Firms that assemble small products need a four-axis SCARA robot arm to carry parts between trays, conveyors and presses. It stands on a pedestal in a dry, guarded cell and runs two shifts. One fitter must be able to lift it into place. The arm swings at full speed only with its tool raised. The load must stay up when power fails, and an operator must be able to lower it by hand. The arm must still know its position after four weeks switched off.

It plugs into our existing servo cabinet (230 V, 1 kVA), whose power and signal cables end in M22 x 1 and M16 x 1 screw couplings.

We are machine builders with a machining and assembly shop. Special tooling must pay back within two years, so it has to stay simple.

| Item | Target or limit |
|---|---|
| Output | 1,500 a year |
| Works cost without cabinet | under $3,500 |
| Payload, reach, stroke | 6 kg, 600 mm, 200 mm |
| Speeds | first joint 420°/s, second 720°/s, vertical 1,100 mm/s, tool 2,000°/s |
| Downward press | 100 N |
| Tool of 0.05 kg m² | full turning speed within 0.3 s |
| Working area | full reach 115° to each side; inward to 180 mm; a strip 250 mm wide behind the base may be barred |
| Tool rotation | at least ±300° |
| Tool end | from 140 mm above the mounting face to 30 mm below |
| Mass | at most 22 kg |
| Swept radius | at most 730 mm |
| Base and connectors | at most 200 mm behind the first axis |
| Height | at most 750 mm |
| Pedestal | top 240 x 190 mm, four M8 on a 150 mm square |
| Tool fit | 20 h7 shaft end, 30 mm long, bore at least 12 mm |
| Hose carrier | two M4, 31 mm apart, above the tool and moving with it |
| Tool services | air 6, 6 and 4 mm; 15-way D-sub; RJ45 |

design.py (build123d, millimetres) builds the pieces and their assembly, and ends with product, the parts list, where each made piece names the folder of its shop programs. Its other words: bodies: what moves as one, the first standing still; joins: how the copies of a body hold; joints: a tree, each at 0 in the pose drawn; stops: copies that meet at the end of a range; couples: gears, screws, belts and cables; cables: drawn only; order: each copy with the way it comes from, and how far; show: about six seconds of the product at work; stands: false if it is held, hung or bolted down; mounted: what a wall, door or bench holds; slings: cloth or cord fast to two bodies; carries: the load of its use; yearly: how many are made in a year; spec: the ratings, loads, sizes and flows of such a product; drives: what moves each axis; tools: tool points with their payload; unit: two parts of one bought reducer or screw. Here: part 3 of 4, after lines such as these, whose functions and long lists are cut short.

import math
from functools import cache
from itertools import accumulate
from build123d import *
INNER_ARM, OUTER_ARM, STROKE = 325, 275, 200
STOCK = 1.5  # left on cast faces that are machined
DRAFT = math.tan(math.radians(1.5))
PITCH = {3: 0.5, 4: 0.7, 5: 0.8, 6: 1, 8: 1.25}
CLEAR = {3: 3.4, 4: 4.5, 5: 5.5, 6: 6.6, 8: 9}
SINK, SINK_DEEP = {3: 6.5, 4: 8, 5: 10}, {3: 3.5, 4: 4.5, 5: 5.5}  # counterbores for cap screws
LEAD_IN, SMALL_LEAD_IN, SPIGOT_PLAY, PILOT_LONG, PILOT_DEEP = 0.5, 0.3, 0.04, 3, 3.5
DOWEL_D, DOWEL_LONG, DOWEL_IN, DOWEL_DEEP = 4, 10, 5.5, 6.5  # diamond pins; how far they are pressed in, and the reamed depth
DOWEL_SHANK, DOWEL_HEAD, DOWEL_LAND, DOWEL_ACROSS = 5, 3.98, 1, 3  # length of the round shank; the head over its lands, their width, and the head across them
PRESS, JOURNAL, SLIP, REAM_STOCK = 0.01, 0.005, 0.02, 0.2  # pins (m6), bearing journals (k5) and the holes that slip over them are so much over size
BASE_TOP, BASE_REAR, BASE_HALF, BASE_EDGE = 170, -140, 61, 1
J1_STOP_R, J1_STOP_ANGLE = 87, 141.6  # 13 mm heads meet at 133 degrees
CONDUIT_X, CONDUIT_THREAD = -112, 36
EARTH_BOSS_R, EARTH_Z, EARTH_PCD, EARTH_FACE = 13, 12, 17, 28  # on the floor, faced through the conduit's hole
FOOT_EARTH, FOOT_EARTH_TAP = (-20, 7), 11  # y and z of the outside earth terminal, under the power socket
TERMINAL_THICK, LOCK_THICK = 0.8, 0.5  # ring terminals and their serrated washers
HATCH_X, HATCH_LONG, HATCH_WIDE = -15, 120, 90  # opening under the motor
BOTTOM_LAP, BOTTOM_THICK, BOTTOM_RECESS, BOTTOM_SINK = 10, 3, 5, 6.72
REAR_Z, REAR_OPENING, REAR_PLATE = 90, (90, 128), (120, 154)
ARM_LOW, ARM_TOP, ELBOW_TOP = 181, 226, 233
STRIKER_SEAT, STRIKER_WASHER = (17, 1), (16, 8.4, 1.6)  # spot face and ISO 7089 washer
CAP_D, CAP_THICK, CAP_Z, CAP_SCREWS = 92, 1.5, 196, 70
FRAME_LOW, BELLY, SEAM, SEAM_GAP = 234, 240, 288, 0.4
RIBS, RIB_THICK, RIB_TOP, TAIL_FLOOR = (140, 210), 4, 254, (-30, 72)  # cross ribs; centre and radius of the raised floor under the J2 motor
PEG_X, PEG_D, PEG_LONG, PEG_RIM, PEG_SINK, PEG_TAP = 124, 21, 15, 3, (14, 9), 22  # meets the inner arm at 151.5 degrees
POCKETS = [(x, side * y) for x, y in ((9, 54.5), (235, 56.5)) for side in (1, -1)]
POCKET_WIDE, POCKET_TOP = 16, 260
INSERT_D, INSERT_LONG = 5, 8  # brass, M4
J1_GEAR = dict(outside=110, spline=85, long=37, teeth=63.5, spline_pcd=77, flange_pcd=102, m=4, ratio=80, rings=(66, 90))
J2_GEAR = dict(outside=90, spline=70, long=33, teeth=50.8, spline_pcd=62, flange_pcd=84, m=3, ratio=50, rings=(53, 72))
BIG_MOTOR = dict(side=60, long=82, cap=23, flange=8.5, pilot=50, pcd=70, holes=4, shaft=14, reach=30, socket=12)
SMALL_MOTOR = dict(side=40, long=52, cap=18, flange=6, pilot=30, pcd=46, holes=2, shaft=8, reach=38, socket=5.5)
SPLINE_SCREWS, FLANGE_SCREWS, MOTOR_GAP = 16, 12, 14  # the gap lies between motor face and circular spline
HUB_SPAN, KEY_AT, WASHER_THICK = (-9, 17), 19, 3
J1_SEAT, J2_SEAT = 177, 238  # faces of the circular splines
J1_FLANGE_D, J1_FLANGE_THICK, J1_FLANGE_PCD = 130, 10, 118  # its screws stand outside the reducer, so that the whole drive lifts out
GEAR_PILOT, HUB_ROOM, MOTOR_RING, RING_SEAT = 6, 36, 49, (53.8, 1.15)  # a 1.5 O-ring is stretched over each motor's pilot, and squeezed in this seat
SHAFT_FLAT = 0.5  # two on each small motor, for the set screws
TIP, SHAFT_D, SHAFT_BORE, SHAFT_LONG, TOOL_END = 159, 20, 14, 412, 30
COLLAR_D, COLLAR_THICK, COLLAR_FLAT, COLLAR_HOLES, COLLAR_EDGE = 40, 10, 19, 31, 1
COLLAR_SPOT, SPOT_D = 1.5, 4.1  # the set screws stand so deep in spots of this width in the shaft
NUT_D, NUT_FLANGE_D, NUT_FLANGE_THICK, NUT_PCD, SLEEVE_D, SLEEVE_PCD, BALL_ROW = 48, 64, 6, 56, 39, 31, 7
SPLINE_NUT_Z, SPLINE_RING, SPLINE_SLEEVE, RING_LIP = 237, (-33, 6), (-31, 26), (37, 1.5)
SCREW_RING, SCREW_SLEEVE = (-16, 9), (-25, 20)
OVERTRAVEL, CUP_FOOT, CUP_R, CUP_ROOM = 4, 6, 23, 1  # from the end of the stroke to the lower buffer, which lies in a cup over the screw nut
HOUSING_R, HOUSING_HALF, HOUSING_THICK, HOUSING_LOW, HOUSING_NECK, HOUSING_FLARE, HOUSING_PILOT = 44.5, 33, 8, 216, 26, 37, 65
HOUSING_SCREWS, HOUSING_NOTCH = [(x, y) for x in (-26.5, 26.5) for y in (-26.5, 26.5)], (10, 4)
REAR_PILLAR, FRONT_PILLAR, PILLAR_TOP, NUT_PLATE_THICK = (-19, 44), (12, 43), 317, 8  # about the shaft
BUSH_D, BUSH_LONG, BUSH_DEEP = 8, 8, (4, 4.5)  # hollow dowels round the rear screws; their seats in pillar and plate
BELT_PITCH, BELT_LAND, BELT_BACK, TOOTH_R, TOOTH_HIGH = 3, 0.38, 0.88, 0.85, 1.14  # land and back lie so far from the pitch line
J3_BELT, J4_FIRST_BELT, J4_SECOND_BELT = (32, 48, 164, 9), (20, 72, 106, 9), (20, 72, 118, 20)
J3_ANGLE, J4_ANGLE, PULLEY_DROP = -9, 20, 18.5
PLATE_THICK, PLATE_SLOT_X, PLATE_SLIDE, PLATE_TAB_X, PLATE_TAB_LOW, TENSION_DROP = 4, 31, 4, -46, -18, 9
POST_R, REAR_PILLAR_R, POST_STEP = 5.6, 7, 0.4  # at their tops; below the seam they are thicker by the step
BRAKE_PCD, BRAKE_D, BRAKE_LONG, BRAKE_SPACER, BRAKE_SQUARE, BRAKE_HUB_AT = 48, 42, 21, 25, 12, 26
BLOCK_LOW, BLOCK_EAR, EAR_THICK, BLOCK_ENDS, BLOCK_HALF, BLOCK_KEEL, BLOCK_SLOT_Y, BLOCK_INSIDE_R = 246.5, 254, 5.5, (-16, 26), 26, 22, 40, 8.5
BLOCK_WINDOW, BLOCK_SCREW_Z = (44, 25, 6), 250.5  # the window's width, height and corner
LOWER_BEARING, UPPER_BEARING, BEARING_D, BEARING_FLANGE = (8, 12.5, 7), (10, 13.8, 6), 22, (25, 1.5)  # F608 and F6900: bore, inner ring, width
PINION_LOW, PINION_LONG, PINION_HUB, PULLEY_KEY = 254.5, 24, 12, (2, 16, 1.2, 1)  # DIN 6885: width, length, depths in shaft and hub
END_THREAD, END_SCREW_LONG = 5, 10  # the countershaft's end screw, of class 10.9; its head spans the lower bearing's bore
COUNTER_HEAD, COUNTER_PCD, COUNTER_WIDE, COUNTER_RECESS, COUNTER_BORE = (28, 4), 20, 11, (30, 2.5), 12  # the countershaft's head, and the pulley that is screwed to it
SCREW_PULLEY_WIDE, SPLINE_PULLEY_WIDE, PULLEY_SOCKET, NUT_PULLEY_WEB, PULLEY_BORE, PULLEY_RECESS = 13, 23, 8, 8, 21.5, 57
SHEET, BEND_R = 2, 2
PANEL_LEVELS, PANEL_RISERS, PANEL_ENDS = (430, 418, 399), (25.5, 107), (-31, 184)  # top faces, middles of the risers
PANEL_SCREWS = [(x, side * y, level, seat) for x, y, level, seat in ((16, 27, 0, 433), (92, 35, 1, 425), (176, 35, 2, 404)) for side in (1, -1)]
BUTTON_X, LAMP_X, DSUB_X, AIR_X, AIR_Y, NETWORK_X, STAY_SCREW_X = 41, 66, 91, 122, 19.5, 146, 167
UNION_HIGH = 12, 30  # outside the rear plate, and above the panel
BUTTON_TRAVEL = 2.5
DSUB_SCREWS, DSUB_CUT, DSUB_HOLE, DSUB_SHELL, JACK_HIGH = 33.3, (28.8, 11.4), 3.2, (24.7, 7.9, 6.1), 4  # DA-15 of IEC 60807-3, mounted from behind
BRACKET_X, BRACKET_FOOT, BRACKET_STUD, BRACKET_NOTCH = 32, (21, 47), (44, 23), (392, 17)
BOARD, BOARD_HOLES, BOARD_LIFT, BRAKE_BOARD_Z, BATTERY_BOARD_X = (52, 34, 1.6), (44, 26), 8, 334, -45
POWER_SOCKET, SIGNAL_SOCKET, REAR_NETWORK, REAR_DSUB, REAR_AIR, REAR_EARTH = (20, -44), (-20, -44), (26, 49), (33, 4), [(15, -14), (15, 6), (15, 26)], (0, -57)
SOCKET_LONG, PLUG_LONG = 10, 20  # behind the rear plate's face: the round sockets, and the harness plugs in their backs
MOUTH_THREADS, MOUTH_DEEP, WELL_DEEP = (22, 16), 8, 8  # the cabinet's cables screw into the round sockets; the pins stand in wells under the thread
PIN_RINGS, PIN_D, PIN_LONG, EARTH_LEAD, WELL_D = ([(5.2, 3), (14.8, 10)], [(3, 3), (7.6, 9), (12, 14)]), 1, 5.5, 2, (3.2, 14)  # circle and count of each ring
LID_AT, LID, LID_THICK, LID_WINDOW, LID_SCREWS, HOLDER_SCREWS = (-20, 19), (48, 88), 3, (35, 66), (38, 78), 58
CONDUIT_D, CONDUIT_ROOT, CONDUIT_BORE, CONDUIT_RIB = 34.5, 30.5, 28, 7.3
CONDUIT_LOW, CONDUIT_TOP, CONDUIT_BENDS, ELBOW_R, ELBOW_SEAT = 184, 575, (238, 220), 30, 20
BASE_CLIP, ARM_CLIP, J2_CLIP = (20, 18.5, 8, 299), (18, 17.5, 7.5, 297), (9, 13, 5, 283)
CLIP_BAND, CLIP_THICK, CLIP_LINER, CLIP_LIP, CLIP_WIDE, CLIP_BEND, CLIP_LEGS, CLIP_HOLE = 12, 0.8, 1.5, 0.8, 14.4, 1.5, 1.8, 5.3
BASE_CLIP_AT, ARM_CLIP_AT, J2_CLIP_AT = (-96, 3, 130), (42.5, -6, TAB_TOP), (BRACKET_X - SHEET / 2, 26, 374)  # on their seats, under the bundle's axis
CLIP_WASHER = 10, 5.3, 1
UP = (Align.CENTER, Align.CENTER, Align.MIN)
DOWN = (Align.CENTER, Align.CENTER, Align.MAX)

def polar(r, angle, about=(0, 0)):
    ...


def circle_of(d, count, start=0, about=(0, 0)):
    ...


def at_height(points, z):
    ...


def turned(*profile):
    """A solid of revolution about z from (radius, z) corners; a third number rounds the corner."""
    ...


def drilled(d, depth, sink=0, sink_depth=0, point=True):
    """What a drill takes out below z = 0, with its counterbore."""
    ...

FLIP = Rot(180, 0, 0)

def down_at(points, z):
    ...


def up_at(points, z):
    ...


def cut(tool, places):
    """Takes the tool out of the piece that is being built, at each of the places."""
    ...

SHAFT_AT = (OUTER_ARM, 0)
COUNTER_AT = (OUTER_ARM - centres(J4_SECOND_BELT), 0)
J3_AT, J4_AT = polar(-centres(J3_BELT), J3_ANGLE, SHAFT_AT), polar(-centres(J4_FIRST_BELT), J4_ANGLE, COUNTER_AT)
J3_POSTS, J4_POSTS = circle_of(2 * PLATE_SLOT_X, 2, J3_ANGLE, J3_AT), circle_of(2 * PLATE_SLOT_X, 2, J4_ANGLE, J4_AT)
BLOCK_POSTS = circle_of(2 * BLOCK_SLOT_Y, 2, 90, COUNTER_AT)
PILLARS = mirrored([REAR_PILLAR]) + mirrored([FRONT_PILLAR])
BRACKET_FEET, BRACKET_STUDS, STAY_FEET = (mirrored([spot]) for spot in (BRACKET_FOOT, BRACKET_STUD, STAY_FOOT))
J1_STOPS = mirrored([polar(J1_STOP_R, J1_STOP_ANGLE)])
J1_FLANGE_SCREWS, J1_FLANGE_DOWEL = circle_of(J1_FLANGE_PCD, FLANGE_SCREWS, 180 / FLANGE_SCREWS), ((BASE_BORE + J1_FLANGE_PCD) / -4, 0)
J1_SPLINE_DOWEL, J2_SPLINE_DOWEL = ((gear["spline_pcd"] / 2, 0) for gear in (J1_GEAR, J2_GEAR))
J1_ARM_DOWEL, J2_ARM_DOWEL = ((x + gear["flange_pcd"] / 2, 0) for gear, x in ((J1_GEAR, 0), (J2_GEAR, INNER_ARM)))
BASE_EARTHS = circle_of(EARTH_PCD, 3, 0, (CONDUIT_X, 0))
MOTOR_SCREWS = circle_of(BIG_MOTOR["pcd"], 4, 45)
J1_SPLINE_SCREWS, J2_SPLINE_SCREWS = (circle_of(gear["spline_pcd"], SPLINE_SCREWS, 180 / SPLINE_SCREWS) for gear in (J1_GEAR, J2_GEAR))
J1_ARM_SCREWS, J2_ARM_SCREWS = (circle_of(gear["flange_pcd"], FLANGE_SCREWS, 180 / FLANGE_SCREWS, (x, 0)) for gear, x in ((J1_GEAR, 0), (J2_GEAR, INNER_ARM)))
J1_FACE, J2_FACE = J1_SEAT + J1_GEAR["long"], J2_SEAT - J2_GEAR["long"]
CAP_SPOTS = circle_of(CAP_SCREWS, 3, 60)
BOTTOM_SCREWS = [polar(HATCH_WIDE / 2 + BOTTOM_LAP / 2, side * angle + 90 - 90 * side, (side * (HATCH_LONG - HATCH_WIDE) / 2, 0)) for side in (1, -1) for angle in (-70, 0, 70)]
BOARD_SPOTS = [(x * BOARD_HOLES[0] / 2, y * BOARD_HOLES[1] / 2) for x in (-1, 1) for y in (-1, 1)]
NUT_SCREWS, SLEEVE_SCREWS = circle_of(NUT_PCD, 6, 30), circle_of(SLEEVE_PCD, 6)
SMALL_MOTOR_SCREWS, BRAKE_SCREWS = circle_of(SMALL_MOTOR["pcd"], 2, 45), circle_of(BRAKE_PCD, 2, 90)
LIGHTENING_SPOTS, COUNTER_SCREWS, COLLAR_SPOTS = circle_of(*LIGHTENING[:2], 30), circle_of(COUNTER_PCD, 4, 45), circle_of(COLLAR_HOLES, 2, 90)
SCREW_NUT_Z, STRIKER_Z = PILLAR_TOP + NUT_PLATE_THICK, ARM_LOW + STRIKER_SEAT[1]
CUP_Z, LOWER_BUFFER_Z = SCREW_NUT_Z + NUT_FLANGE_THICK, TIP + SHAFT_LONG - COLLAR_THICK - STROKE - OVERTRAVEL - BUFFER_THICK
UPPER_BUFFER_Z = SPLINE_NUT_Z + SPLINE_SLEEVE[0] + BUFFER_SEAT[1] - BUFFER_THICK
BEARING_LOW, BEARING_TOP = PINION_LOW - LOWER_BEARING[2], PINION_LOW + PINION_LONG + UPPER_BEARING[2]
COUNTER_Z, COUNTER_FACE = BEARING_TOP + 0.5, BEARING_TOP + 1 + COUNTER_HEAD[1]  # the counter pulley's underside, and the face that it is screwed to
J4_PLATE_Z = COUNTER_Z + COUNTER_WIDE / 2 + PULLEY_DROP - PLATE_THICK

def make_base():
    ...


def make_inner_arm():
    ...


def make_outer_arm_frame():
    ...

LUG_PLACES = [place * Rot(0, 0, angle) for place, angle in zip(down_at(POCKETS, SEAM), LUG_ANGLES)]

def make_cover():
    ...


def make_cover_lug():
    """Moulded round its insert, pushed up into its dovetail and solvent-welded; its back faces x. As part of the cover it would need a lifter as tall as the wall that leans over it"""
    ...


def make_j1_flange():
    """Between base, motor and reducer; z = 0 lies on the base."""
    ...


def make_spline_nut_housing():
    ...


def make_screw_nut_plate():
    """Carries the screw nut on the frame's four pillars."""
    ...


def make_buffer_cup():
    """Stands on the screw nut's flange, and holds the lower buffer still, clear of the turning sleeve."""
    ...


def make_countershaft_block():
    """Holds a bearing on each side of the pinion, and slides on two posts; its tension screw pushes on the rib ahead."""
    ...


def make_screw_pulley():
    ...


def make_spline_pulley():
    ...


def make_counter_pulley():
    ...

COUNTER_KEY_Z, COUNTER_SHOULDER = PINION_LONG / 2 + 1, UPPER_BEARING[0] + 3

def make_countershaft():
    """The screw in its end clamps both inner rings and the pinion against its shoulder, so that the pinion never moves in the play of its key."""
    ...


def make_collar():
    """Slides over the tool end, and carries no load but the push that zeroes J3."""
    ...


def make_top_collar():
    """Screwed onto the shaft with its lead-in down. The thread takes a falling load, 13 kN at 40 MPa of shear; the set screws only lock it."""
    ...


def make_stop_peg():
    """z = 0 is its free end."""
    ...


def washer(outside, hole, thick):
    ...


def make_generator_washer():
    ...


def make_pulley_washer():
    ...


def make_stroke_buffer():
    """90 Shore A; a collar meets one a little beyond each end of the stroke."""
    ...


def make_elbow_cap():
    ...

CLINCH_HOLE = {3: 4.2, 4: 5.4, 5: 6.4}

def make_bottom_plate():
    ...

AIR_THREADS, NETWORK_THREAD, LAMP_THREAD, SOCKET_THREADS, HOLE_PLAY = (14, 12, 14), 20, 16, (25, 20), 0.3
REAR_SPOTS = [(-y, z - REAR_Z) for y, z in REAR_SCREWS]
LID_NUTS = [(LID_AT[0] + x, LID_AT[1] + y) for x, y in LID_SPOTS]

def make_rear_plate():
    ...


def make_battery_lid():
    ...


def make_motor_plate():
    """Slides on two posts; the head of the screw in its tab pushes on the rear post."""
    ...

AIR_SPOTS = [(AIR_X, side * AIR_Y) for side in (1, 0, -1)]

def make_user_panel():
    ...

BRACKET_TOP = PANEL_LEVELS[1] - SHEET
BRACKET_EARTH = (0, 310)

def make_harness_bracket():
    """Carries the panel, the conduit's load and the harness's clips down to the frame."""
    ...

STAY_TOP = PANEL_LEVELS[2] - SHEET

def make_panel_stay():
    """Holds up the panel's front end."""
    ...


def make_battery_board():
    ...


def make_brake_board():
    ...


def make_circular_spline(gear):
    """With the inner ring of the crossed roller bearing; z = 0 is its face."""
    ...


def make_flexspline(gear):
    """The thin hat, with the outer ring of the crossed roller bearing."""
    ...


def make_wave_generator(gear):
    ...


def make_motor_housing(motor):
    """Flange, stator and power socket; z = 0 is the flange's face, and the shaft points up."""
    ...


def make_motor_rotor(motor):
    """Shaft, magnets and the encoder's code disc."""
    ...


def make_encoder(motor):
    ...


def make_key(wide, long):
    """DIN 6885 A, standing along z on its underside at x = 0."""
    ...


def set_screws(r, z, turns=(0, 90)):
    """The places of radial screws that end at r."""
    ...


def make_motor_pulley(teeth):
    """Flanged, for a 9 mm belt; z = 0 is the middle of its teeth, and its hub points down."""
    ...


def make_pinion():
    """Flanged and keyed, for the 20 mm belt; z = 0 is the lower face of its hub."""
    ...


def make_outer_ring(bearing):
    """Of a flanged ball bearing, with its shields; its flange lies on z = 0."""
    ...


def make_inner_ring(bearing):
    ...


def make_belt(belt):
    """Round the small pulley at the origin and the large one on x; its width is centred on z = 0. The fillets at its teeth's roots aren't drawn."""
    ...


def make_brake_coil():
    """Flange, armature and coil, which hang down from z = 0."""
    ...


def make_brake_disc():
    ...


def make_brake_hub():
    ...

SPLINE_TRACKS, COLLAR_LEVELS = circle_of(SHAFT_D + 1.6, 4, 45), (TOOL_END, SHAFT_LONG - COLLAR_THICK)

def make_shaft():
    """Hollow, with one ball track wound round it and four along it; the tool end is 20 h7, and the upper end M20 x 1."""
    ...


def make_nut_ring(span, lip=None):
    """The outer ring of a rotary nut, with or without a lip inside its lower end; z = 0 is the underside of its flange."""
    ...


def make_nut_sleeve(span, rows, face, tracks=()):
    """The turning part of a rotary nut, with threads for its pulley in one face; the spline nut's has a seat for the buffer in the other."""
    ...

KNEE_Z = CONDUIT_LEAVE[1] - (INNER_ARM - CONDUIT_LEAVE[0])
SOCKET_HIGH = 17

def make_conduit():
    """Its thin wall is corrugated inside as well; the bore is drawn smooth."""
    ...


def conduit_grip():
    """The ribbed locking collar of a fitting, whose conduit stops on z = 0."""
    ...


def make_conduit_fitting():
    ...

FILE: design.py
def clip_height(clip):
    """From a clip's seat to the axis of its bundle."""
    return clip[0] / 2 + CLIP_LINER + CLIP_THICK


def make_clip_band(clip):
    """Lies on z = 0, with the bundle along y and the legs toward x."""
    screw, end = clip[1], clip[1] + CLIP_BAND / 2
    axis, bend, upper = clip_height(clip), CLIP_BEND + CLIP_THICK / 2, CLIP_LEGS - CLIP_THICK / 2
    loop = axis - CLIP_THICK / 2
    fall = math.degrees(math.asin((axis - upper - bend) / (loop + bend)))
    knee = polar(loop + bend, fall)[0]
    with BuildPart() as band:
        with BuildLine(Plane.XZ) as path:
            Line((end, CLIP_THICK / 2), (0, CLIP_THICK / 2))
            CenterArc((0, axis), loop, -90, -270 - fall)
            CenterArc((knee, upper + bend), bend, 180 - fall, 90 + fall)
            Line((knee, upper), (end, upper))
        with BuildSketch(Plane((end, 0, CLIP_THICK / 2), x_dir=(0, 1, 0), z_dir=(-1, 0, 0))):
            Rectangle(CLIP_BAND, CLIP_THICK)
        sweep(path=path.line)
        with Locations((screw, 0)):
            Cylinder(CLIP_HOLE / 2, 10, mode=Mode.SUBTRACT)
        fillet(band.edges().filter_by(Axis.Z).group_by(Axis.X)[-1], 0.4 * CLIP_BAND)
    return band.part

def make_clip_liner(clip):
    """A rubber channel round the band's edges, whose lips the screw presses flat on the seat."""
    *_, run, angle = clip
    with BuildPart() as liner:
        with BuildSketch(Plane.YZ) as channel:
            with Locations((0, -CLIP_LIP)):
                Rectangle(CLIP_WIDE, CLIP_LIP + CLIP_THICK + CLIP_LINER, align=(Align.CENTER, Align.MIN))
            with Locations((0, CLIP_THICK / 2)):
                Rectangle(CLIP_BAND + 0.1, CLIP_THICK + 0.1, mode=Mode.SUBTRACT)
            Rectangle(CLIP_BAND - 4, 2 * CLIP_LIP, align=(Align.CENTER, Align.MAX), mode=Mode.SUBTRACT)
        extrude(amount=run)
        revolve(channel.sketch, axis=Axis((0, 0, clip_height(clip)), (0, 1, 0)), revolution_arc=angle)
        split(bisect_by=Plane.XY)
    return liner.part


def make_conduit_collar():
    """Turns in the fitting; z = 0 is the top of the base."""
    high, bore = CONDUIT_LOW - BASE_TOP, CONDUIT_BORE / 2
    with BuildPart() as collar:
        add(turned((bore, 1.1), (19, 1.1), (19, 3.9), (17, 3.9), (17, 5.6), (21, 5.6), (21, high - 6), (bore, high - 6)))
        add(Pos(0, 0, high) * conduit_grip())
    return collar.part


def make_swivel_socket():
    bore, race = CONDUIT_BORE / 2, 17.1
    return turned((bore, -8), (bore + 1, -9), (CONDUIT_THREAD / 2, -9), (CONDUIT_THREAD / 2, 0), (24, 0), (24, 11), (23.3, 11.5), (24, 12), (24, SOCKET_HIGH - 1), (23, SOCKET_HIGH),
                  (race, SOCKET_HIGH), (race, 10), (race + 2, 10), (race + 2, 5), (bore, 5))


def make_swivel_elbow():
    """Turns in its socket; z = 0 is the panel."""
    knee, lead = KNEE_Z - PANEL_LEVELS[0], ELBOW_R * math.tan(math.pi / 8)
    end = Plane((0, 0, knee), x_dir=(0, 1, 0), z_dir=(-1, 0, 1))
    with BuildPart() as elbow:
        with BuildLine() as path:
            FilletPolyline((0, 0, 5.1), (0, 0, knee), end.offset(ELBOW_SEAT - 6).origin, radius=ELBOW_R)
        with BuildSketch(Plane.XY.offset(5.1)):
            Circle(17)
        sweep(path=path.wire())
        add(turned((0, 5.1), (19, 5.1), (19, 9.9), (0, 9.9)))
        add(turned((0, knee - lead - 3), (18.5, knee - lead - 3), (18.5, knee), (0, knee)))
        with BuildSketch(Plane.XY.offset(knee - lead - 1)), Locations((12, 0)):  # the catch of its two halves
            RectangleRounded(24, 24, 3)
        extrude(amount=14)
        with BuildSketch(Plane.XY.offset(5.1)):
            Circle(CONDUIT_BORE / 2)
        sweep(path=path.wire(), mode=Mode.SUBTRACT)
        add(end.offset(ELBOW_SEAT).location * conduit_grip())
    return elbow.part


def bulkhead(thread, long, flats, hexagon, *head, bore=0):
    """A fitting whose hexagon or bezel seats on z = 0, with its thread below."""
    with BuildPart() as body:
        add(turned((0, -long), (thread / 2, -long), (thread / 2, 0), *head, (0, head[-1][1])))
        if hexagon:
            with BuildSketch():
                RegularPolygon(flats / 2, 6, major_radius=False)
            extrude(amount=hexagon)
        if bore:
            Hole(bore / 2)
    return body.part


def make_air_union(thread, tube, high):
    """With its release ring; the tall ones have a second hexagon under it."""
    r = thread / 2
    with BuildPart() as union:
        add(bulkhead(thread, 13, thread + 3, 6, (r - 0.5, 0), (r - 0.5, high - 5), (r - 2.5, high - 4), (r - 2.5, high - 2), (r, high - 2), (r, high)))
        if high == UNION_HIGH[1]:
            with BuildSketch(Plane.XY.offset(high - 9)):
                RegularPolygon(r + 0.5, 6, major_radius=False)
            extrude(amount=-6)
        Hole((tube + 0.1) / 2)
    return union.part


def make_network_socket():
    with BuildPart() as socket:
        add(bulkhead(NETWORK_THREAD, 18, 0, 0, (13.5, 0), (13.5, 3), (11, 3), (11, 11), (10, 12)))
        with Locations((0, 0, 12)):  # RJ45
            Box(8, 11.8, 14, align=DOWN, mode=Mode.SUBTRACT)
            with Locations((5, 0, 0)):
                Box(3, 6, 14, align=DOWN, mode=Mode.SUBTRACT)
    return socket.part


def make_lamp():
    with BuildPart() as lamp:
        add(bulkhead(LAMP_THREAD, 22, 0, 0, (9.5, 0), (9.5, 6), (8.5, 7), (8.5, 11)))
        with Locations((0, 0, 11)):
            Sphere(8.4, arc_size1=0, align=UP)
    return lamp.part


def make_brake_button():
    return bulkhead(LAMP_THREAD, 24, 0, 0, (9, 0), (9, 1.5), (8, 2.5), (6.1, 2.5), (6.1, -BUTTON_TRAVEL))


def make_button_cap():
    return turned((0, 0), (6, 0), (6, 5), (5.5, 5.5), (0, 5.5))


PLUG_THREADS, PLUG_IN, SOCKET_HIGHS = (20, 16), 7, (31, 27)


def make_connector(k, flats, neck, shoulder):
    """A keyed feed-through: a cable from the cabinet screws in under its domed hexagon, and a harness plug into its back.
    The power pins (0) stand 4.5 apart, each in a well of its own, and the first is the leading earth; the signal pins (1) share one well."""
    thread, r, mouth, high = SOCKET_THREADS[k], flats / 2, MOUTH_THREADS[k] / 2, SOCKET_HIGHS[k]
    floor, pins = high - MOUTH_DEEP - WELL_DEEP, [spot for ring_of_pins in PIN_RINGS[k] for spot in circle_of(*ring_of_pins)]
    with BuildPart() as socket:
        add(bulkhead(thread, SOCKET_LONG, thread + 6, 5, (thread / 2, 0), (thread / 2, shoulder), (r - 0.5, shoulder), (r - 1.5, high - 2), (r - 2.5, high - 0.5), (mouth + 0.5, high)))
        with BuildSketch(Plane.XY.offset(neck)):
            RegularPolygon(r, 6, major_radius=False)
        extrude(amount=shoulder - neck)
        cut(drilled(2 * mouth, MOUTH_DEEP, point=False), down_at([(0, 0)], high))
        with BuildSketch(Plane.XY.offset(floor)):
            with Locations(*([(0, 0)] if k else pins)):
                Circle(WELL_D[k] / 2)
            with Locations((0, mouth - 1.2)):  # keyway
                Rectangle(2, 1.5)
        extrude(amount=WELL_DEEP, mode=Mode.SUBTRACT)
        with Locations(*at_height(pins, floor)):
            Cylinder(PIN_D / 2, PIN_LONG, align=UP)
        if not k:
            with Locations((*pins[0], floor)):
                Cylinder(PIN_D / 2, PIN_LONG + EARTH_LEAD, align=UP)
        cut(drilled(PLUG_THREADS[k], PLUG_IN + 2, point=False), up_at([(0, 0)], -SOCKET_LONG))
    return socket.part


def make_harness_plug(k):
    """Keyed, and held by a threaded sleeve; slim enough to pass through the conduit's fittings. z = 0 lies on the socket's back."""
    r = PLUG_THREADS[k] / 2
    return bulkhead(2 * r, PLUG_IN, 0, 0, (r + 1.5, 0), (r + 1.5, PLUG_LONG / 2), (r + 0.5, PLUG_LONG / 2), (r + 0.5, PLUG_LONG))


def make_dsub():
    """DA-15 socket behind a panel, with a header at its back; z = 0 is its flange's face."""
    long, wide, high = DSUB_SHELL
    with BuildPart() as socket:
        with BuildSketch():
            RectangleRounded(12.5, 39.1, 1.5)
        extrude(amount=-3)
        with BuildSketch(Plane.XY.offset(-10)) as shell:
            Trapezoid(long + 1, wide, 80, rotation=-90)
            fillet(shell.vertices(), 2.5)
        extrude(amount=10 + high)
        with Locations((0, 0, high)):
            for count, x in ((8, -1.42), (7, 1.42)):
                with Locations((x, 0)), GridLocations(0, 2.74, 1, count):
                    Cylinder(0.55, 5, align=DOWN, mode=Mode.SUBTRACT)
        with GridLocations(0, DSUB_SCREWS, 1, 2):
            Hole(3 / 2)
    return socket.part


def make_jack_screw():
    with BuildPart() as screw:
        add(bulkhead(3, 5, 4.8, JACK_HIGH, (2, 0), (2, JACK_HIGH)))
        cut(drilled(2.4, JACK_HIGH - 0.5, point=False), down_at([(0, 0)], JACK_HIGH))
    return screw.part


CELL_D, CELL_LONG = 14.5, 50


def make_cell_holder():
    """For two AA cells side by side along y; z = 0 lies on the lid."""
    with BuildPart() as holder:
        Box(2 * CELL_D + 3.5, CELL_LONG + 2.6, 12, align=UP)
        with BuildSketch():
            SlotCenterToCenter(HOLDER_SCREWS, 7, rotation=90)
        extrude(amount=3)
        with GridLocations(CELL_D + 1, 0, 2, 1), Locations((0, 0, CELL_D / 2 + 1.5)):
            Cylinder(CELL_D / 2, CELL_LONG, rotation=(90, 0, 0), mode=Mode.SUBTRACT)
        with GridLocations(0, HOLDER_SCREWS, 1, 2):
            Hole(3.2 / 2)
    return holder.part


def make_cell():
    return turned((0, 0), (CELL_D / 2, 0), (CELL_D / 2, CELL_LONG - 1.2), (2.5, CELL_LONG - 1.2), (2.5, CELL_LONG), (0, CELL_LONG))


# ---------------------------------------------------------------- Standard parts
def socket_screw(m, long, top, flats, *head):
    with BuildPart() as screw:
        add(turned((0, -long), (m / 2 - 0.1 * m, -long), (m / 2, 0.1 * m - long), *head, (0, top)))
        with BuildSketch(Plane.XY.offset(top)):
            RegularPolygon(flats / 2, 6, major_radius=False)
        extrude(amount=-0.4 * m, mode=Mode.SUBTRACT)
    return screw.part


@cache
def make_cap_screw(m, long):
    r, flats = {3: (2.75, 2.5), 4: (3.5, 3), 5: (4.25, 4), 8: (6.5, 6)}[m]
    return socket_screw(m, long, m, flats, (m / 2, 0), (r, 0), (r, 0.9 * m), (r - 0.1 * m, m))


@cache
def make_button_screw(m, long):
    r, high = 0.95 * m, 0.55 * m
    return socket_screw(m, long, high, m / 2 + 0.5, (m / 2, 0), (r, 0), (r, 0.15 * high), (0.85 * r, 0.5 * high), (0.45 * r, high))


@cache
def make_countersunk_screw(m, long):
    return socket_screw(m, long, 0, m / 2 + 0.5, (m / 2, -0.62 * m), (1.12 * m, 0))


@cache
def make_set_screw(m, long):
    return socket_screw(m, long, 0, m / 2, (m / 2, 0))


def make_hex_screw(m, long, flats, high):
    with BuildPart() as screw:
        add(make_nut(m - 1, flats, high))
        add(turned((0, 0), (flats, 0), (flats, high - 0.29 * flats), (flats / 2, high), (0, high)), mode=Mode.INTERSECT)
        add(turned((0, -long), (0.4 * m, -long), (m / 2, 0.1 * m - long), (m / 2, high), (0, high)))
    return screw.part


@cache
def make_nut(thread, flats, thick):
    with BuildPart() as nut:
        with BuildSketch():
            RegularPolygon(flats / 2, 6, major_radius=False)
            Circle(thread / 2, mode=Mode.SUBTRACT)
        extrude(amount=thick)
    return nut.part


@cache
def make_sleeve(outside, bore, long):
    return washer(outside, bore, long)


def make_o_ring(bore):
    with BuildPart() as cord:
        Torus((bore + 1.5) / 2, 0.75)
    return cord.part


def make_clinch_nut(m):
    shank, (r, high) = CLINCH_HOLE[m] / 2, {3: (3.15, 1.5), 4: (3.95, 2), 5: (4.35, 2)}[m]
    return turned((m / 2, -0.9), (shank, -0.9), (shank, 0), (r, 0), (r, high), (m / 2, high))


def make_insert():
    return turned((2, 0), (INSERT_D / 2, 0), (INSERT_D / 2, -INSERT_LONG), (2, -INSERT_LONG))


def make_stud():
    return turned((0, 0), (2, 0), (2, 9.5), (1.55, 10), (0, 10))


def make_dowel():
    """A diamond pin with its lands on y, square to the line to the pilot: it clocks a ring, and the pilot alone centres it."""
    r, head = (DOWEL_D + PRESS) / 2, DOWEL_HEAD / 2
    land = math.sqrt(head ** 2 - (DOWEL_LAND / 2) ** 2)
    with BuildPart() as pin:
        add(turned((0, 0), (r - SMALL_LEAD_IN, 0), (r, 2 * SMALL_LEAD_IN), (r, DOWEL_SHANK), (head, DOWEL_SHANK), (head, DOWEL_LONG - 2 * SMALL_LEAD_IN), (head - SMALL_LEAD_IN, DOWEL_LONG), (0, DOWEL_LONG)))
        with BuildSketch(Plane.XY.offset(DOWEL_SHANK)):
            Polygon((DOWEL_ACROSS / 2, 0), (DOWEL_LAND / 2, -land), (DOWEL_D, -land), (DOWEL_D, land), (DOWEL_LAND / 2, land), align=None)
            mirror(about=Plane.YZ)
        extrude(amount=DOWEL_LONG - DOWEL_SHANK, mode=Mode.SUBTRACT)
    return pin.part


def make_hollow_dowel():
    r, bore = (BUSH_D + PRESS) / 2, CLEAR[5] / 2
    return turned((bore, 0), (r - LEAD_IN, 0), (r, LEAD_IN), (r, BUSH_LONG - LEAD_IN), (r - LEAD_IN, BUSH_LONG), (bore, BUSH_LONG))


def make_lock_washer():
    """DIN 6798 A, pressed flat; its teeth aren't drawn."""
    return washer(8, 4.3, LOCK_THICK)


def make_earth_lug():
    with BuildPart() as lug:
        with BuildSketch():
            Circle(4)
            Rectangle(4, 14, align=(Align.CENTER, Align.MIN))
            Circle(4.3 / 2, mode=Mode.SUBTRACT)
        extrude(amount=TERMINAL_THICK)
        with Locations((0, 11, 2)):
            Cylinder(2, 7, rotation=(90, 0, 0))
    return lug.part


# ---------------------------------------------------------------- Where things stand
HERE, ELBOW = Location(), Pos(INNER_ARM, 0, 0)
GEARS = Pos(0, 0, J1_SEAT), ELBOW * Pos(0, 0, J2_SEAT) * FLIP
BIG_ROTORS = [gear * Pos(0, 0, -MOTOR_GAP) for gear in GEARS]
BIG_MOTORS = [BIG_ROTORS[0], BIG_ROTORS[1] * Rot(0, 0, 90)]
PLATES = [ELBOW * Pos(*at, z) * Rot(0, 0, angle) for at, z, angle in ((J3_AT, PILLAR_TOP, J3_ANGLE), (J4_AT, J4_PLATE_Z, J4_ANGLE))]
SMALL_MOTORS = [plate * Pos(0, 0, PLATE_THICK) * FLIP for plate in PLATES]
PULLEYS = [motor * Pos(0, 0, PULLEY_DROP) for motor in SMALL_MOTORS]
BRAKES, BRAKE_HUBS = [plate * Pos(0, 0, -BRAKE_SPACER) for plate in PLATES], [motor * Pos(0, 0, BRAKE_HUB_AT) for motor in SMALL_MOTORS]
QUILL, COUNTER = ELBOW * Pos(*SHAFT_AT, 0), ELBOW * Pos(*COUNTER_AT, 0)
SPLINE_NUT, SCREW_NUT = QUILL * Pos(0, 0, SPLINE_NUT_Z), QUILL * Pos(0, 0, SCREW_NUT_Z)
SPLINE_PULLEY, SCREW_PULLEY = SPLINE_NUT * Pos(0, 0, SPLINE_SLEEVE[1]), SCREW_NUT * Rot(0, 0, J3_ANGLE) * Pos(0, 0, SCREW_SLEEVE[0]) * FLIP
COLLARS = QUILL * Pos(0, 0, TIP + COLLAR_LEVELS[0]), QUILL * Pos(0, 0, TIP + SHAFT_LONG) * FLIP
BOTTOM = Pos(HATCH_X, 0, BOTTOM_RECESS - BOTTOM_THICK)
REAR = Plane((BASE_REAR, 0, REAR_Z), x_dir=(0, -1, 0), z_dir=(-1, 0, 0)).location
HOLDER = REAR * Pos(*LID_AT, SHEET) * Rot(0, 180, 0)
BRACKET = ELBOW * Plane((BRACKET_X - SHEET / 2, 0, 0), x_dir=(0, 1, 0), z_dir=(1, 0, 0)).location
BOARDS = BOTTOM * Pos(BATTERY_BOARD_X - HATCH_X, 0, BOARD_LIFT) * Rot(0, 0, 90), BRACKET * Pos(0, BRAKE_BOARD_Z, BOARD_LIFT)
EARTHS = REAR * Pos(*REAR_EARTH, SHEET) * Rot(0, 180, 0), BRACKET * Pos(*BRACKET_EARTH, 0) * Rot(0, 0, 90)
FLOOR_EARTHS = [place * Rot(0, 0, turn) for place, turn in zip(down_at(BASE_EARTHS, EARTH_Z), (-90, 0, 180))]  # to the outer arm, to the rear plate, from the cabinet
TERMINALS = [seat * Pos(0, 0, LOCK_THICK) for seat in (*(earth * Pos(0, 0, SHEET) for earth in EARTHS), *FLOOR_EARTHS)]
OUTSIDE_EARTH = Pos(BASE_REAR, *FOOT_EARTH) * Rot(0, -90, 0)
CLIPS = [frame * Plane(at, x_dir=(0, 1, 0), z_dir=out).location for frame, at, out in ((HERE, BASE_CLIP_AT, (-1, 0, 0)), (ELBOW, ARM_CLIP_AT, (0, 0, 1)), (ELBOW, J2_CLIP_AT, (-1, 0, 0)))]
CLIP_SCREWS = [place * Pos(clip[1], 0, 0) for place, clip in zip(CLIPS, (BASE_CLIP, ARM_CLIP, J2_CLIP))]
DOWELS = [*down_at([J1_FLANGE_DOWEL], BASE_TOP), *down_at([J1_SPLINE_DOWEL], J1_SEAT), *up_at([J1_ARM_DOWEL], J1_FACE), *down_at([J2_ARM_DOWEL], J2_FACE), ELBOW * Pos(*J2_SPLINE_DOWEL, J2_SEAT) * FLIP]
SLOTS = down_at(BLOCK_POSTS, BLOCK_EAR + EAR_THICK) + down_at(J3_POSTS, PILLAR_TOP + PLATE_THICK) + down_at(J4_POSTS, J4_PLATE_Z + PLATE_THICK)
BEARINGS = COUNTER * Pos(0, 0, BEARING_LOW), COUNTER * Pos(0, 0, BEARING_TOP) * FLIP
# Seats of the fittings, at the rear plate and on the panel
AIR = [[REAR * Pos(*rear, SHEET), ELBOW * Pos(*top, PANEL_LEVELS[2])] for rear, top in zip(REAR_AIR, AIR_SPOTS)]
NETWORKS = REAR * Pos(*REAR_NETWORK, SHEET), ELBOW * Pos(NETWORK_X, 0, PANEL_LEVELS[2])
DSUBS = REAR * Pos(*REAR_DSUB, SHEET), ELBOW * Pos(DSUB_X, 0, PANEL_LEVELS[1])
LAMP, BUTTON = (ELBOW * Pos(x, 0, PANEL_LEVELS[1]) * Rot(0, 0, 30) for x in (LAMP_X, BUTTON_X))
SOCKETS = [REAR * Pos(*at, SHEET) for at in (POWER_SOCKET, SIGNAL_SOCKET)]
PLUGS = [socket * Pos(0, 0, -SOCKET_LONG) * FLIP for socket in SOCKETS]
FITTING, SWIVEL, BEHIND = Pos(CONDUIT_X, 0, BASE_TOP), ELBOW * Pos(0, 0, PANEL_LEVELS[0]), Pos(0, 0, -SHEET) * FLIP
# Where the tension screws' heads bear, on the drafted posts and rib, and where their lock nuts lie
TENSION_TIPS = [*(plate * Pos(-PLATE_SLOT_X - POST_R - DRAFT * (TENSION_DROP + STOCK + 3.5), 0, -TENSION_DROP) for plate in PLATES), ELBOW * Pos(RIBS[1] - RIB_THICK / 2 - DRAFT * (RIB_TOP - BLOCK_SCREW_Z + 3.5), 0, BLOCK_SCREW_Z)]
TENSION_NUTS = [*(plate * Pos(PLATE_TAB_X - PLATE_THICK, 0, -TENSION_DROP) for plate in PLATES), COUNTER * Pos(BLOCK_ENDS[1], 0, BLOCK_SCREW_Z)]
ON_FLAT = SMALL_MOTOR["shaft"] / 2 - SHAFT_FLAT + 4


def each(piece, places, *frames):
    """Copies of a piece at each of the places, in each of the frames."""
    return [frame * place * piece for frame in frames or [HERE] for place in places]


if __name__ == "__main__":
    assembly = Compound(children=[
        HERE * make_base(),  # Base-1
        Pos(0, 0, BASE_TOP) * make_j1_flange(),  # J1 flange-1
        *each(make_cap_screw(4, 12), down_at(J1_FLANGE_SCREWS, BASE_TOP + J1_FLANGE_THICK - SINK_DEEP[4])),  # J1 flange screw
        *each(make_dowel(), [Pos(0, 0, -DOWEL_IN)], *DOWELS),  # Dowel pin
        GEARS[0] * make_circular_spline(J1_GEAR),  # J1 circular spline-1
        GEARS[0] * make_flexspline(J1_GEAR),  # J1 flexspline-1
        GEARS[0] * make_wave_generator(J1_GEAR),  # J1 wave generator-1
        GEARS[0] * Pos(0, 0, 0.55) * make_o_ring(J1_GEAR["rings"][0] + 0.3),  # J1 lower O-ring-1
        GEARS[0] * Pos(0, 0, J1_GEAR["long"] - 0.55) * make_o_ring(J1_GEAR["rings"][1] + 0.3),  # J1 upper O-ring-1
        *each(make_cap_screw(4, 20), up_at(J1_SPLINE_SCREWS, J1_SEAT - MOTOR_GAP + SINK_DEEP[4])),  # J1 spline screw
        *each(make_motor_housing(BIG_MOTOR), BIG_MOTORS),  # Arm motor stator
        *each(make_encoder(BIG_MOTOR), BIG_MOTORS),  # Arm motor encoder
        *each(make_motor_rotor(BIG_MOTOR), BIG_ROTORS),  # Arm motor rotor
        *each(make_o_ring(BIG_MOTOR["pilot"]), [Pos(0, 0, RING_SEAT[1] / 2)], *BIG_MOTORS),  # Motor O-ring
        *each(make_key(5, 20), [Pos(BIG_MOTOR["shaft"] / 2 - 3, 0, KEY_AT)], *BIG_ROTORS),  # Motor key
        *each(make_cap_screw(4, 16), up_at(MOTOR_SCREWS, -BIG_MOTOR["flange"]), *BIG_MOTORS),  # Arm motor screw
        *each(make_generator_washer(), [Pos(0, 0, HUB_SPAN[1])], *GEARS),  # Generator washer
        *each(make_cap_screw(5, 12), [Pos(0, 0, HUB_SPAN[1] + WASHER_THICK)], *GEARS),  # Generator screw
        *each(make_cap_screw(8, 16), down_at(J1_STOPS, BASE_TOP)),  # J1 stop screw
        HERE * make_inner_arm(),  # Inner arm-1
        *each(make_cap_screw(4, 20), down_at(J1_ARM_SCREWS, ARM_TOP - SINK_DEEP[4])),  # J1 arm screw
        Pos(J1_STOP_R, 0, STRIKER_Z) * FLIP * make_sleeve(*STRIKER_WASHER),  # Striker washer-1
        Pos(J1_STOP_R, 0, STRIKER_Z - STRIKER_WASHER[2]) * FLIP * make_cap_screw(8, 20),  # J1 striker-1
        GEARS[1] * make_circular_spline(J2_GEAR),  # J2 circular spline-1
        GEARS[1] * make_flexspline(J2_GEAR),  # J2 flexspline-1
        GEARS[1] * make_wave_generator(J2_GEAR),  # J2 wave generator-1
        GEARS[1] * Pos(0, 0, 0.55) * make_o_ring(J2_GEAR["rings"][0] + 0.3),  # J2 upper O-ring-1
        GEARS[1] * Pos(0, 0, J2_GEAR["long"] - 0.55) * make_o_ring(J2_GEAR["rings"][1] + 0.3),  # J2 lower O-ring-1
        *each(make_cap_screw(3, 20), down_at(J2_SPLINE_SCREWS, J2_SEAT + MOTOR_GAP - SINK_DEEP[3]), ELBOW),  # J2 spline screw
        *each(make_cap_screw(3, 12), up_at(J2_ARM_SCREWS, CAP_Z + SINK_DEEP[3])),  # J2 arm screw
        ELBOW * Pos(0, 0, CAP_Z - CAP_THICK) * make_elbow_cap(),  # Elbow cap-1
        *each(make_button_screw(3, 6), up_at(CAP_SPOTS, CAP_Z - CAP_THICK), ELBOW),  # Elbow cap screw
        ELBOW * make_outer_arm_frame(),  # Outer arm frame-1
        ELBOW * Pos(PEG_X, 0, FRAME_LOW - PEG_LONG) * make_stop_peg(),  # Stop peg-1
        ELBOW * Pos(PEG_X, 0, FRAME_LOW - PEG_LONG + PEG_SINK[1]) * FLIP * make_cap_screw(8, 25),  # Stop peg screw-1
        QUILL * make_spline_nut_housing(),  # Spline nut housing-1
        *each(make_cap_screw(4, 12), up_at(HOUSING_SCREWS, FRAME_LOW - HOUSING_THICK + HOUSING_NOTCH[1]), QUILL),  # Housing screw
        SPLINE_NUT * make_nut_ring(SPLINE_RING, RING_LIP),  # Spline nut ring-1
        SPLINE_NUT * make_nut_sleeve(SPLINE_SLEEVE, SPLINE_RING, SPLINE_SLEEVE[1], SPLINE_TRACKS),  # Spline nut sleeve-1
        *each(make_cap_screw(4, 12), down_at(NUT_SCREWS, NUT_FLANGE_THICK), SPLINE_NUT),  # Nut flange screw
        SPLINE_PULLEY * make_spline_pulley(),  # Spline pulley-1
        *each(make_cap_screw(4, 16), down_at(SLEEVE_SCREWS, NUT_PULLEY_WEB), SPLINE_PULLEY),  # Spline pulley screw
        QUILL * Pos(0, 0, PILLAR_TOP) * make_screw_nut_plate(),  # Screw nut plate-1
        *each(make_hollow_dowel(), down_at(PILLARS[:2], PILLAR_TOP - BUSH_DEEP[0]), QUILL),  # Hollow dowel
        *each(make_cap_screw(5, 20), down_at(PILLARS, 0), SCREW_NUT),  # Nut plate screw
        SCREW_NUT * make_nut_ring(SCREW_RING),  # Screw nut ring-1
        SCREW_NUT * Rot(0, 0, J3_ANGLE) * make_nut_sleeve(SCREW_SLEEVE, SCREW_RING, SCREW_SLEEVE[0]),  # Screw nut sleeve-1
        QUILL * Pos(0, 0, CUP_Z) * make_buffer_cup(),  # Buffer cup-1
        *each(make_cap_screw(4, 20), down_at(NUT_SCREWS, CUP_Z + CUP_FOOT), QUILL),  # Buffer cup screw
        *each(make_stroke_buffer(), [Pos(0, 0, LOWER_BUFFER_Z), Pos(0, 0, UPPER_BUFFER_Z)], QUILL),  # Stroke buffer
        SCREW_PULLEY * make_screw_pulley(),  # Screw pulley-1
        *each(make_cap_screw(4, 12), down_at(SLEEVE_SCREWS, SCREW_PULLEY_WIDE - PULLEY_SOCKET), SCREW_PULLEY),  # Screw pulley screw
        QUILL * Pos(0, 0, TIP) * make_shaft(),  # Shaft-1
        COLLARS[0] * make_collar(),  # Collar-1
        COLLARS[1] * make_top_collar(),  # Top collar-1
        *each(make_set_screw(4, 10), set_screws(SHAFT_D / 2 - COLLAR_SPOT + 10, COLLAR_THICK / 2, (0, 180)), *COLLARS),  # Collar set screw
        COUNTER * make_countershaft_block(),  # Countershaft block-1
        BEARINGS[0] * make_outer_ring(LOWER_BEARING),  # Lower bearing outer ring-1
        BEARINGS[0] * make_inner_ring(LOWER_BEARING),  # Lower bearing inner ring-1
        BEARINGS[1] * make_outer_ring(UPPER_BEARING),  # Upper bearing outer ring-1
        BEARINGS[1] * make_inner_ring(UPPER_BEARING),  # Upper bearing inner ring-1
        *each(make_sleeve(10, 5.3, 1), SLOTS, ELBOW),  # Slot washer
        *each(make_cap_screw(5, 14), [slot * Pos(0, 0, 1) for slot in SLOTS], ELBOW),  # Slot screw
        COUNTER * Pos(0, 0, PINION_LOW) * make_countershaft(),  # Countershaft-1
        COUNTER * Pos(0, 0, PINION_LOW) * make_pinion(),  # Pinion-1

        COUNTER * Pos(LOWER_BEARING[0] / 2 - PULLEY_KEY[2], 0, PINION_LOW + COUNTER_KEY_Z) * make_key(*PULLEY_KEY[:2]),  # Pulley key-1
        COUNTER * Pos(0, 0, COUNTER_Z) * make_counter_pulley(),  # Counter pulley-1
        *each(make_button_screw(4, 8), down_at(COUNTER_SCREWS, COUNTER_Z + COUNTER_WIDE - COUNTER_RECESS[1]), COUNTER),  # Counter pulley screw
        BEARINGS[0] * FLIP * make_pulley_washer(),  # Pulley washer-1
        BEARINGS[0] * BEHIND * make_button_screw(END_THREAD, END_SCREW_LONG),  # Pulley end screw-1
        *each(make_motor_plate(), PLATES),  # Motor plate
        *each(make_hex_screw(4, 16, 7, 2.8), [Pos(-2.8, 0, 0) * Rot(0, 90, 0)], *TENSION_TIPS),  # Tension screw
        *each(make_nut(4, 7, 3.2), [Rot(0, 90, 0)], *TENSION_NUTS),  # Tension lock nut
        *each(make_motor_housing(SMALL_MOTOR), SMALL_MOTORS),  # Shaft motor stator
        *each(make_encoder(SMALL_MOTOR), SMALL_MOTORS),  # Shaft motor encoder
        *each(make_motor_rotor(SMALL_MOTOR), SMALL_MOTORS),  # Shaft motor rotor
        *each(make_cap_screw(4, 10), down_at(SMALL_MOTOR_SCREWS, PLATE_THICK + SMALL_MOTOR["flange"]), *PLATES),  # Shaft motor screw
        PULLEYS[0] * make_motor_pulley(J3_BELT[0]),  # J3 motor pulley-1
        PULLEYS[1] * make_motor_pulley(J4_FIRST_BELT[0]),  # J4 motor pulley-1
        *each(make_set_screw(3, 4), set_screws(ON_FLAT, -10), *PULLEYS),  # Pulley set screw
        PULLEYS[0] * make_belt(J3_BELT),  # J3 belt-1
        PULLEYS[1] * make_belt(J4_FIRST_BELT),  # J4 first belt-1
        COUNTER * Pos(0, 0, PINION_LOW + PINION_LONG / 2) * make_belt(J4_SECOND_BELT),  # J4 second belt-1
        *each(make_brake_hub(), BRAKE_HUBS),  # Brake hub
        *each(make_set_screw(3, 4), set_screws(ON_FLAT, 3), *BRAKE_HUBS),  # Brake hub set screw
        *each(make_brake_coil(), BRAKES),  # Brake coil
        *each(make_brake_disc(), BRAKES),  # Brake disc
        *each(make_sleeve(8, 3.2, BRAKE_SPACER), down_at(BRAKE_SCREWS, 0), *BRAKES),  # Brake spacer
        *each(make_cap_screw(3, 50), up_at(BRAKE_SCREWS, -BRAKE_LONG), *BRAKES),  # Brake screw
        ELBOW * make_harness_bracket(),  # Harness bracket-1
        CLIPS[0] * make_clip_band(BASE_CLIP),  # Base clip band-1
        CLIPS[0] * make_clip_liner(BASE_CLIP),  # Base clip liner-1
        CLIPS[1] * make_clip_band(ARM_CLIP),  # Arm clip band-1
        CLIPS[1] * make_clip_liner(ARM_CLIP),  # Arm clip liner-1
        CLIPS[2] * make_clip_band(J2_CLIP),  # J2 clip band-1
        CLIPS[2] * make_clip_liner(J2_CLIP),  # J2 clip liner-1
        *each(make_sleeve(*CLIP_WASHER), [Pos(0, 0, CLIP_LEGS)], *CLIP_SCREWS),  # Clip washer
        *each(make_cap_screw(5, 12), [Pos(0, 0, CLIP_LEGS + CLIP_WASHER[2])], CLIP_SCREWS[0]),  # Base clip screw
        *each(make_cap_screw(5, 10), [Pos(0, 0, CLIP_LEGS + CLIP_WASHER[2])], *CLIP_SCREWS[1:]),  # Bracket clip screw
        *each(make_clinch_nut(5), [Pos(0, 0, -SHEET) * FLIP], *CLIP_SCREWS[1:]),  # Clip nut
        ELBOW * make_panel_stay(),  # Panel stay-1
        *each(make_cap_screw(4, 10), down_at(BRACKET_FEET, SEAM + SHEET) + down_at(STAY_FEET, SCREW_NUT_Z + SHEET), ELBOW),  # Bracket screw
        ELBOW * make_user_panel(),  # User panel-1
        *each(make_clinch_nut(4), [Pos(x, y, PANEL_LEVELS[level]) * BEHIND for x, y, level, _ in PANEL_SCREWS] + [Pos(STAY_SCREW_X, 0, STAY_TOP) * BEHIND], ELBOW),  # Clinch nut
        *each(make_stud(), [ELBOW * place for place in up_at(BRACKET_STUDS, PANEL_LEVELS[1])] + list(EARTHS)),  # Stud
        *each(make_lock_washer(), [terminal * Pos(0, 0, -LOCK_THICK) for terminal in TERMINALS] + [OUTSIDE_EARTH]),  # Earth washer
        *each(make_earth_lug(), TERMINALS),  # Earth lug
        *each(make_cap_screw(4, 10), [terminal * Pos(0, 0, TERMINAL_THICK) for terminal in TERMINALS[2:]] + [OUTSIDE_EARTH * Pos(0, 0, LOCK_THICK)]),  # Earth screw
        *each(make_nut(4, 7, 3.2), [ELBOW * place for place in up_at(BRACKET_STUDS, BRACKET_TOP - SHEET)] + [lug * Pos(0, 0, TERMINAL_THICK) for lug in TERMINALS[:2]]),  # Stud nut
        ELBOW * Pos(STAY_SCREW_X, 0, PANEL_LEVELS[2]) * make_button_screw(4, 8),  # Stay screw-1
        *each(make_air_union(AIR_THREADS[0], 6, UNION_HIGH[0]), [AIR[0][0], AIR[2][0]]),  # Rear air union 6
        AIR[1][0] * make_air_union(AIR_THREADS[1], 4, UNION_HIGH[0]),  # Rear air union 4-1
        *each(make_air_union(AIR_THREADS[0], 6, UNION_HIGH[1]), [AIR[0][1], AIR[2][1]]),  # Panel air union 6
        AIR[1][1] * make_air_union(AIR_THREADS[1], 4, UNION_HIGH[1]),  # Panel air union 4-1
        *each(make_nut(AIR_THREADS[0], 17, 4), [BEHIND], *AIR[0], *AIR[2]),  # Air union nut 6
        *each(make_nut(AIR_THREADS[1], 14, 4), [BEHIND], *AIR[1]),  # Air union nut 4
        *each(make_network_socket(), NETWORKS),  # Network socket
        *each(make_nut(NETWORK_THREAD, 24, 4), [BEHIND], NETWORKS[0], NETWORKS[1] * Rot(0, 0, 30)),  # Network socket nut
        *each(make_dsub(), [Pos(0, 0, -SHEET)], *DSUBS),  # User socket
        *each(make_jack_screw(), down_at(circle_of(DSUB_SCREWS, 2, 90), 0), *DSUBS),  # Jack screw
        LAMP * make_lamp(),  # Lamp-1
        BUTTON * make_brake_button(),  # Brake button-1
        BUTTON * make_button_cap(),  # Button cap-1
        *each(make_nut(LAMP_THREAD, 19, 3), [BEHIND], LAMP, BUTTON),  # Bezel nut
        BOARDS[0] * make_battery_board(),  # Battery board-1
        BOARDS[1] * make_brake_board(),  # Brake board-1
        *each(make_sleeve(CLINCH_HOLE[3], 3, BOARD_LIFT), down_at(BOARD_SPOTS, -BOARD_LIFT), *BOARDS),  # Standoff
        *each(make_button_screw(3, 6), down_at(BOARD_SPOTS, BOARD[2]), *BOARDS),  # Board screw
        ELBOW * make_cover(),  # Cover-1
        *each(make_cover_lug(), LUG_PLACES, ELBOW),  # Cover lug
        *each(make_insert(), up_at(POCKETS, SEAM), ELBOW),  # Cover insert
        *each(make_cap_screw(4, 35), up_at(POCKETS, POCKET_TOP), ELBOW),  # Cover screw
        *each(make_cap_screw(4, 12), [Pos(x, y, top) for x, y, _, top in PANEL_SCREWS], ELBOW),  # Panel screw
        BOTTOM * make_bottom_plate(),  # Bottom plate-1
        *each(make_countersunk_screw(3, 10), up_at(BOTTOM_SCREWS, 0), BOTTOM),  # Bottom screw
        REAR * make_rear_plate(),  # Rear plate-1
        *each(make_button_screw(4, 10), down_at(REAR_SPOTS, SHEET), REAR),  # Rear screw
        SOCKETS[0] * make_connector(0, 32, 12.5, 27),  # Power socket-1
        SOCKETS[1] * make_connector(1, 24, 9, 22),  # Signal socket-1
        PLUGS[0] * make_harness_plug(0),  # Power plug-1
        PLUGS[1] * make_harness_plug(1),  # Signal plug-1
        SOCKETS[0] * Rot(0, 0, 30) * BEHIND * make_nut(SOCKET_THREADS[0], 32, 6),  # Power socket nut-1
        SOCKETS[1] * BEHIND * make_nut(SOCKET_THREADS[1], 26, 6),  # Signal socket nut-1
        REAR * Pos(*LID_AT, SHEET) * make_battery_lid(),  # Battery lid-1
        *each(make_clinch_nut(3), up_at(LID_NUTS, 0), REAR),  # Lid nut
        *each(make_button_screw(3, 8), down_at(LID_NUTS, SHEET + LID_THICK), REAR),  # Lid screw
        HOLDER * make_cell_holder(),  # Cell holder-1
        *each(make_button_screw(3, 6), down_at(circle_of(HOLDER_SCREWS, 2, 90), 3), HOLDER),  # Holder screw
        *each(make_cell(), [Pos(side * (CELL_D + 1) / 2, CELL_LONG / 2, CELL_D / 2 + 1.5) * Rot(90, 0, 0) for side in (1, -1)], HOLDER),  # Cell
        FITTING * make_conduit_fitting(),  # Conduit fitting-1
        FITTING * make_conduit_collar(),  # Conduit collar-1
        SWIVEL * make_swivel_socket(),  # Swivel socket-1
        SWIVEL * make_swivel_elbow(),  # Swivel elbow-1
        SWIVEL * Rot(0, 0, 30) * BEHIND * make_nut(CONDUIT_THREAD, 42, 6),  # Swivel nut-1
        HERE * make_conduit(),  # Conduit-1
    ])


# ---------------------------------------------------------------- The product
def copies(name, first, last=None):
    """The names of copies 1 to first, or first to last."""
    return [f"{name}-{k}" for k in (range(first, last + 1) if last else range(1, first + 1))]


def made(folder, material, finish):
    return {"folder": folder, "material": material, "finish": finish}


def unit(name, material, finish, grams, *threads, **more):
    return {"bought": name, "material": material, "finish": finish, "grams": grams, **({"threads": list(threads)} if threads else {}), **more}


def standard(name, finish="blackened steel"):
    return {"bought": name, "finish": finish}


def thread(male, d, start, end, pitch=None):
    return {"male": male, "d": d, "pitch": pitch or PITCH[d], "from": list(start), "to": list(end)}


def tapped_ring(m, spots, z0, z1):
    return [thread(False, m, (x, y, z0), (x, y, z1)) for x, y in spots]


def shank(d, pitch, long):
    return thread(True, d, (0, 0, 0), (0, 0, -long), pitch)


def panel_nut(d, pitch, thick, material, finish, grams):
    return unit(f"panel nut M{d} x {pitch}", material, finish, grams, thread(False, d, (0, 0, 0), (0, 0, thick), pitch))


def reducer(joint, gear, name, grams):
    name = f"strain wave reducer, hat unit with crossed roller bearing and Oldham hub, {name}"
    return {f"{joint} circular spline": unit(name, "alloy steel", "grey steel", grams[0], *tapped_ring(gear["m"], circle_of(gear["spline_pcd"], SPLINE_SCREWS, 180 / SPLINE_SCREWS), 0, 12)),
            f"{joint} flexspline": unit(name, "alloy steel", "grey steel", grams[1], *tapped_ring(gear["m"], circle_of(gear["flange_pcd"], FLANGE_SCREWS, 180 / FLANGE_SCREWS), gear["long"], gear["long"] - 14)),
            f"{joint} wave generator": unit(name, "bearing steel", "bright steel", grams[2])}


def servo(role, name, grams, *threads):
    return {f"{role} motor stator": unit(name, "aluminium, iron and copper", "black paint", grams[0]), f"{role} motor rotor": unit(name, "steel and magnets", "bright steel", grams[1], *threads), f"{role} motor encoder": unit(name, "pa6", "black plastic", grams[2])}


def motor_pulley(teeth, grams):
    return unit(f"flanged timing pulley 3GT-{teeth}, for 9 mm belt, bore 8, hub 16", "aluminium 6061", "aluminium", grams, thread(False, 3, (4, 0, -10), (8, 0, -10)), thread(False, 3, (0, 4, -10), (0, 8, -10)))


def belt(sizes):
    return unit(f"timing belt GT3 3MGT, 3 mm pitch, {sizes[3]} wide, endless, {sizes[2] * BELT_PITCH} long, {sizes[2]} teeth", "rubber", "black rubber", round(0.0066 * sizes[2] * sizes[3]), flexible=True)


def bearing(place, name, sizes, grams):
    name = f"flanged ball bearing {name}, {sizes[0]} x {BEARING_D} x {sizes[2]}"
    return {f"{place} bearing {ring} ring": unit(name, "bearing steel", "bright steel", mass) for ring, mass in zip(("outer", "inner"), grams)}


def connector(k, role, rating, grams):
    size, plug, mouth, high, pins = SOCKET_THREADS[k], PLUG_THREADS[k], MOUTH_THREADS[k], SOCKET_HIGHS[k], sum(count for _, count in PIN_RINGS[k])
    return {f"{role} socket": unit(f"round bulkhead feed-through M{size} x 1.5, screw-locking M{mouth} x 1, {pins} pins, keyed, {rating}", "pa6", "black plastic", grams[0], shank(size, 1.5, SOCKET_LONG),
                                   thread(False, plug, (0, 0, -SOCKET_LONG), (0, 0, PLUG_IN + 2 - SOCKET_LONG), 1), thread(False, mouth, (0, 0, high), (0, 0, high - MOUTH_DEEP), 1)),
            f"{role} plug": unit(f"round cable plug M{plug} x 1, {pins} contacts, keyed, {rating}", "pa6", "black plastic", grams[1], shank(plug, 1, PLUG_IN))}


def p_clip(role, clip, grams):
    name = f"long-legged P-clip {clip[0]} mm, band {CLIP_BAND} wide, rubber-lined steel, M5 at {clip[1]} from the axis"
    return {f"{role} clip band": unit(name, "steel DC01", "zinc steel", grams[0]), f"{role} clip liner": unit(name, "rubber EPDM", "black rubber", grams[1], flexible=True)}


def point(frame, x=0, y=0, z=0):
    return [round(v, 2) for v in (frame * Pos(x, y, z)).position]


def way(frame, x=0, y=0, z=1):
    return [round(v, 4) for v in (frame * Pos(x, y, z)).position - frame.position]


def put(names, source=None, travel=40):
    return {"put": [names] if isinstance(names, str) else names, **({"from": list(source), "travel": travel} if source else {})}


def group(name, *steps):
    return {"group": name, "steps": list(steps)}


def motor_parts(role, k):
    return [f"{role} motor {part}-{k}" for part in ("stator", "rotor", "encoder")]


def gear_parts(joint):
    return [f"{joint} {part}-1" for part in ("circular spline", "flexspline", "wave generator")]


def clip_parts(role):
    return [f"{role} clip {part}-1" for part in ("band", "liner")]


ABOVE, BELOW, AHEAD, BACK = (0, 0, 1), (0, 0, -1), (1, 0, 0), (-1, 0, 0)
WHITE, CAST, BAR, STEEL = "white paint", "aluminium A356", "aluminium 6061-T6", "steel DC01"
SCREW_SPLINE, SPLINE_NUT_NAME = "ball screw spline 20 x 20, hollow, 412 long, ends machined 20 h7 and M20 x 1, with rotary ball screw nut and support bearing", "rotary ball spline nut 20, 48 x 59, with support bearing, matched to its shaft and sold on a transfer sleeve"
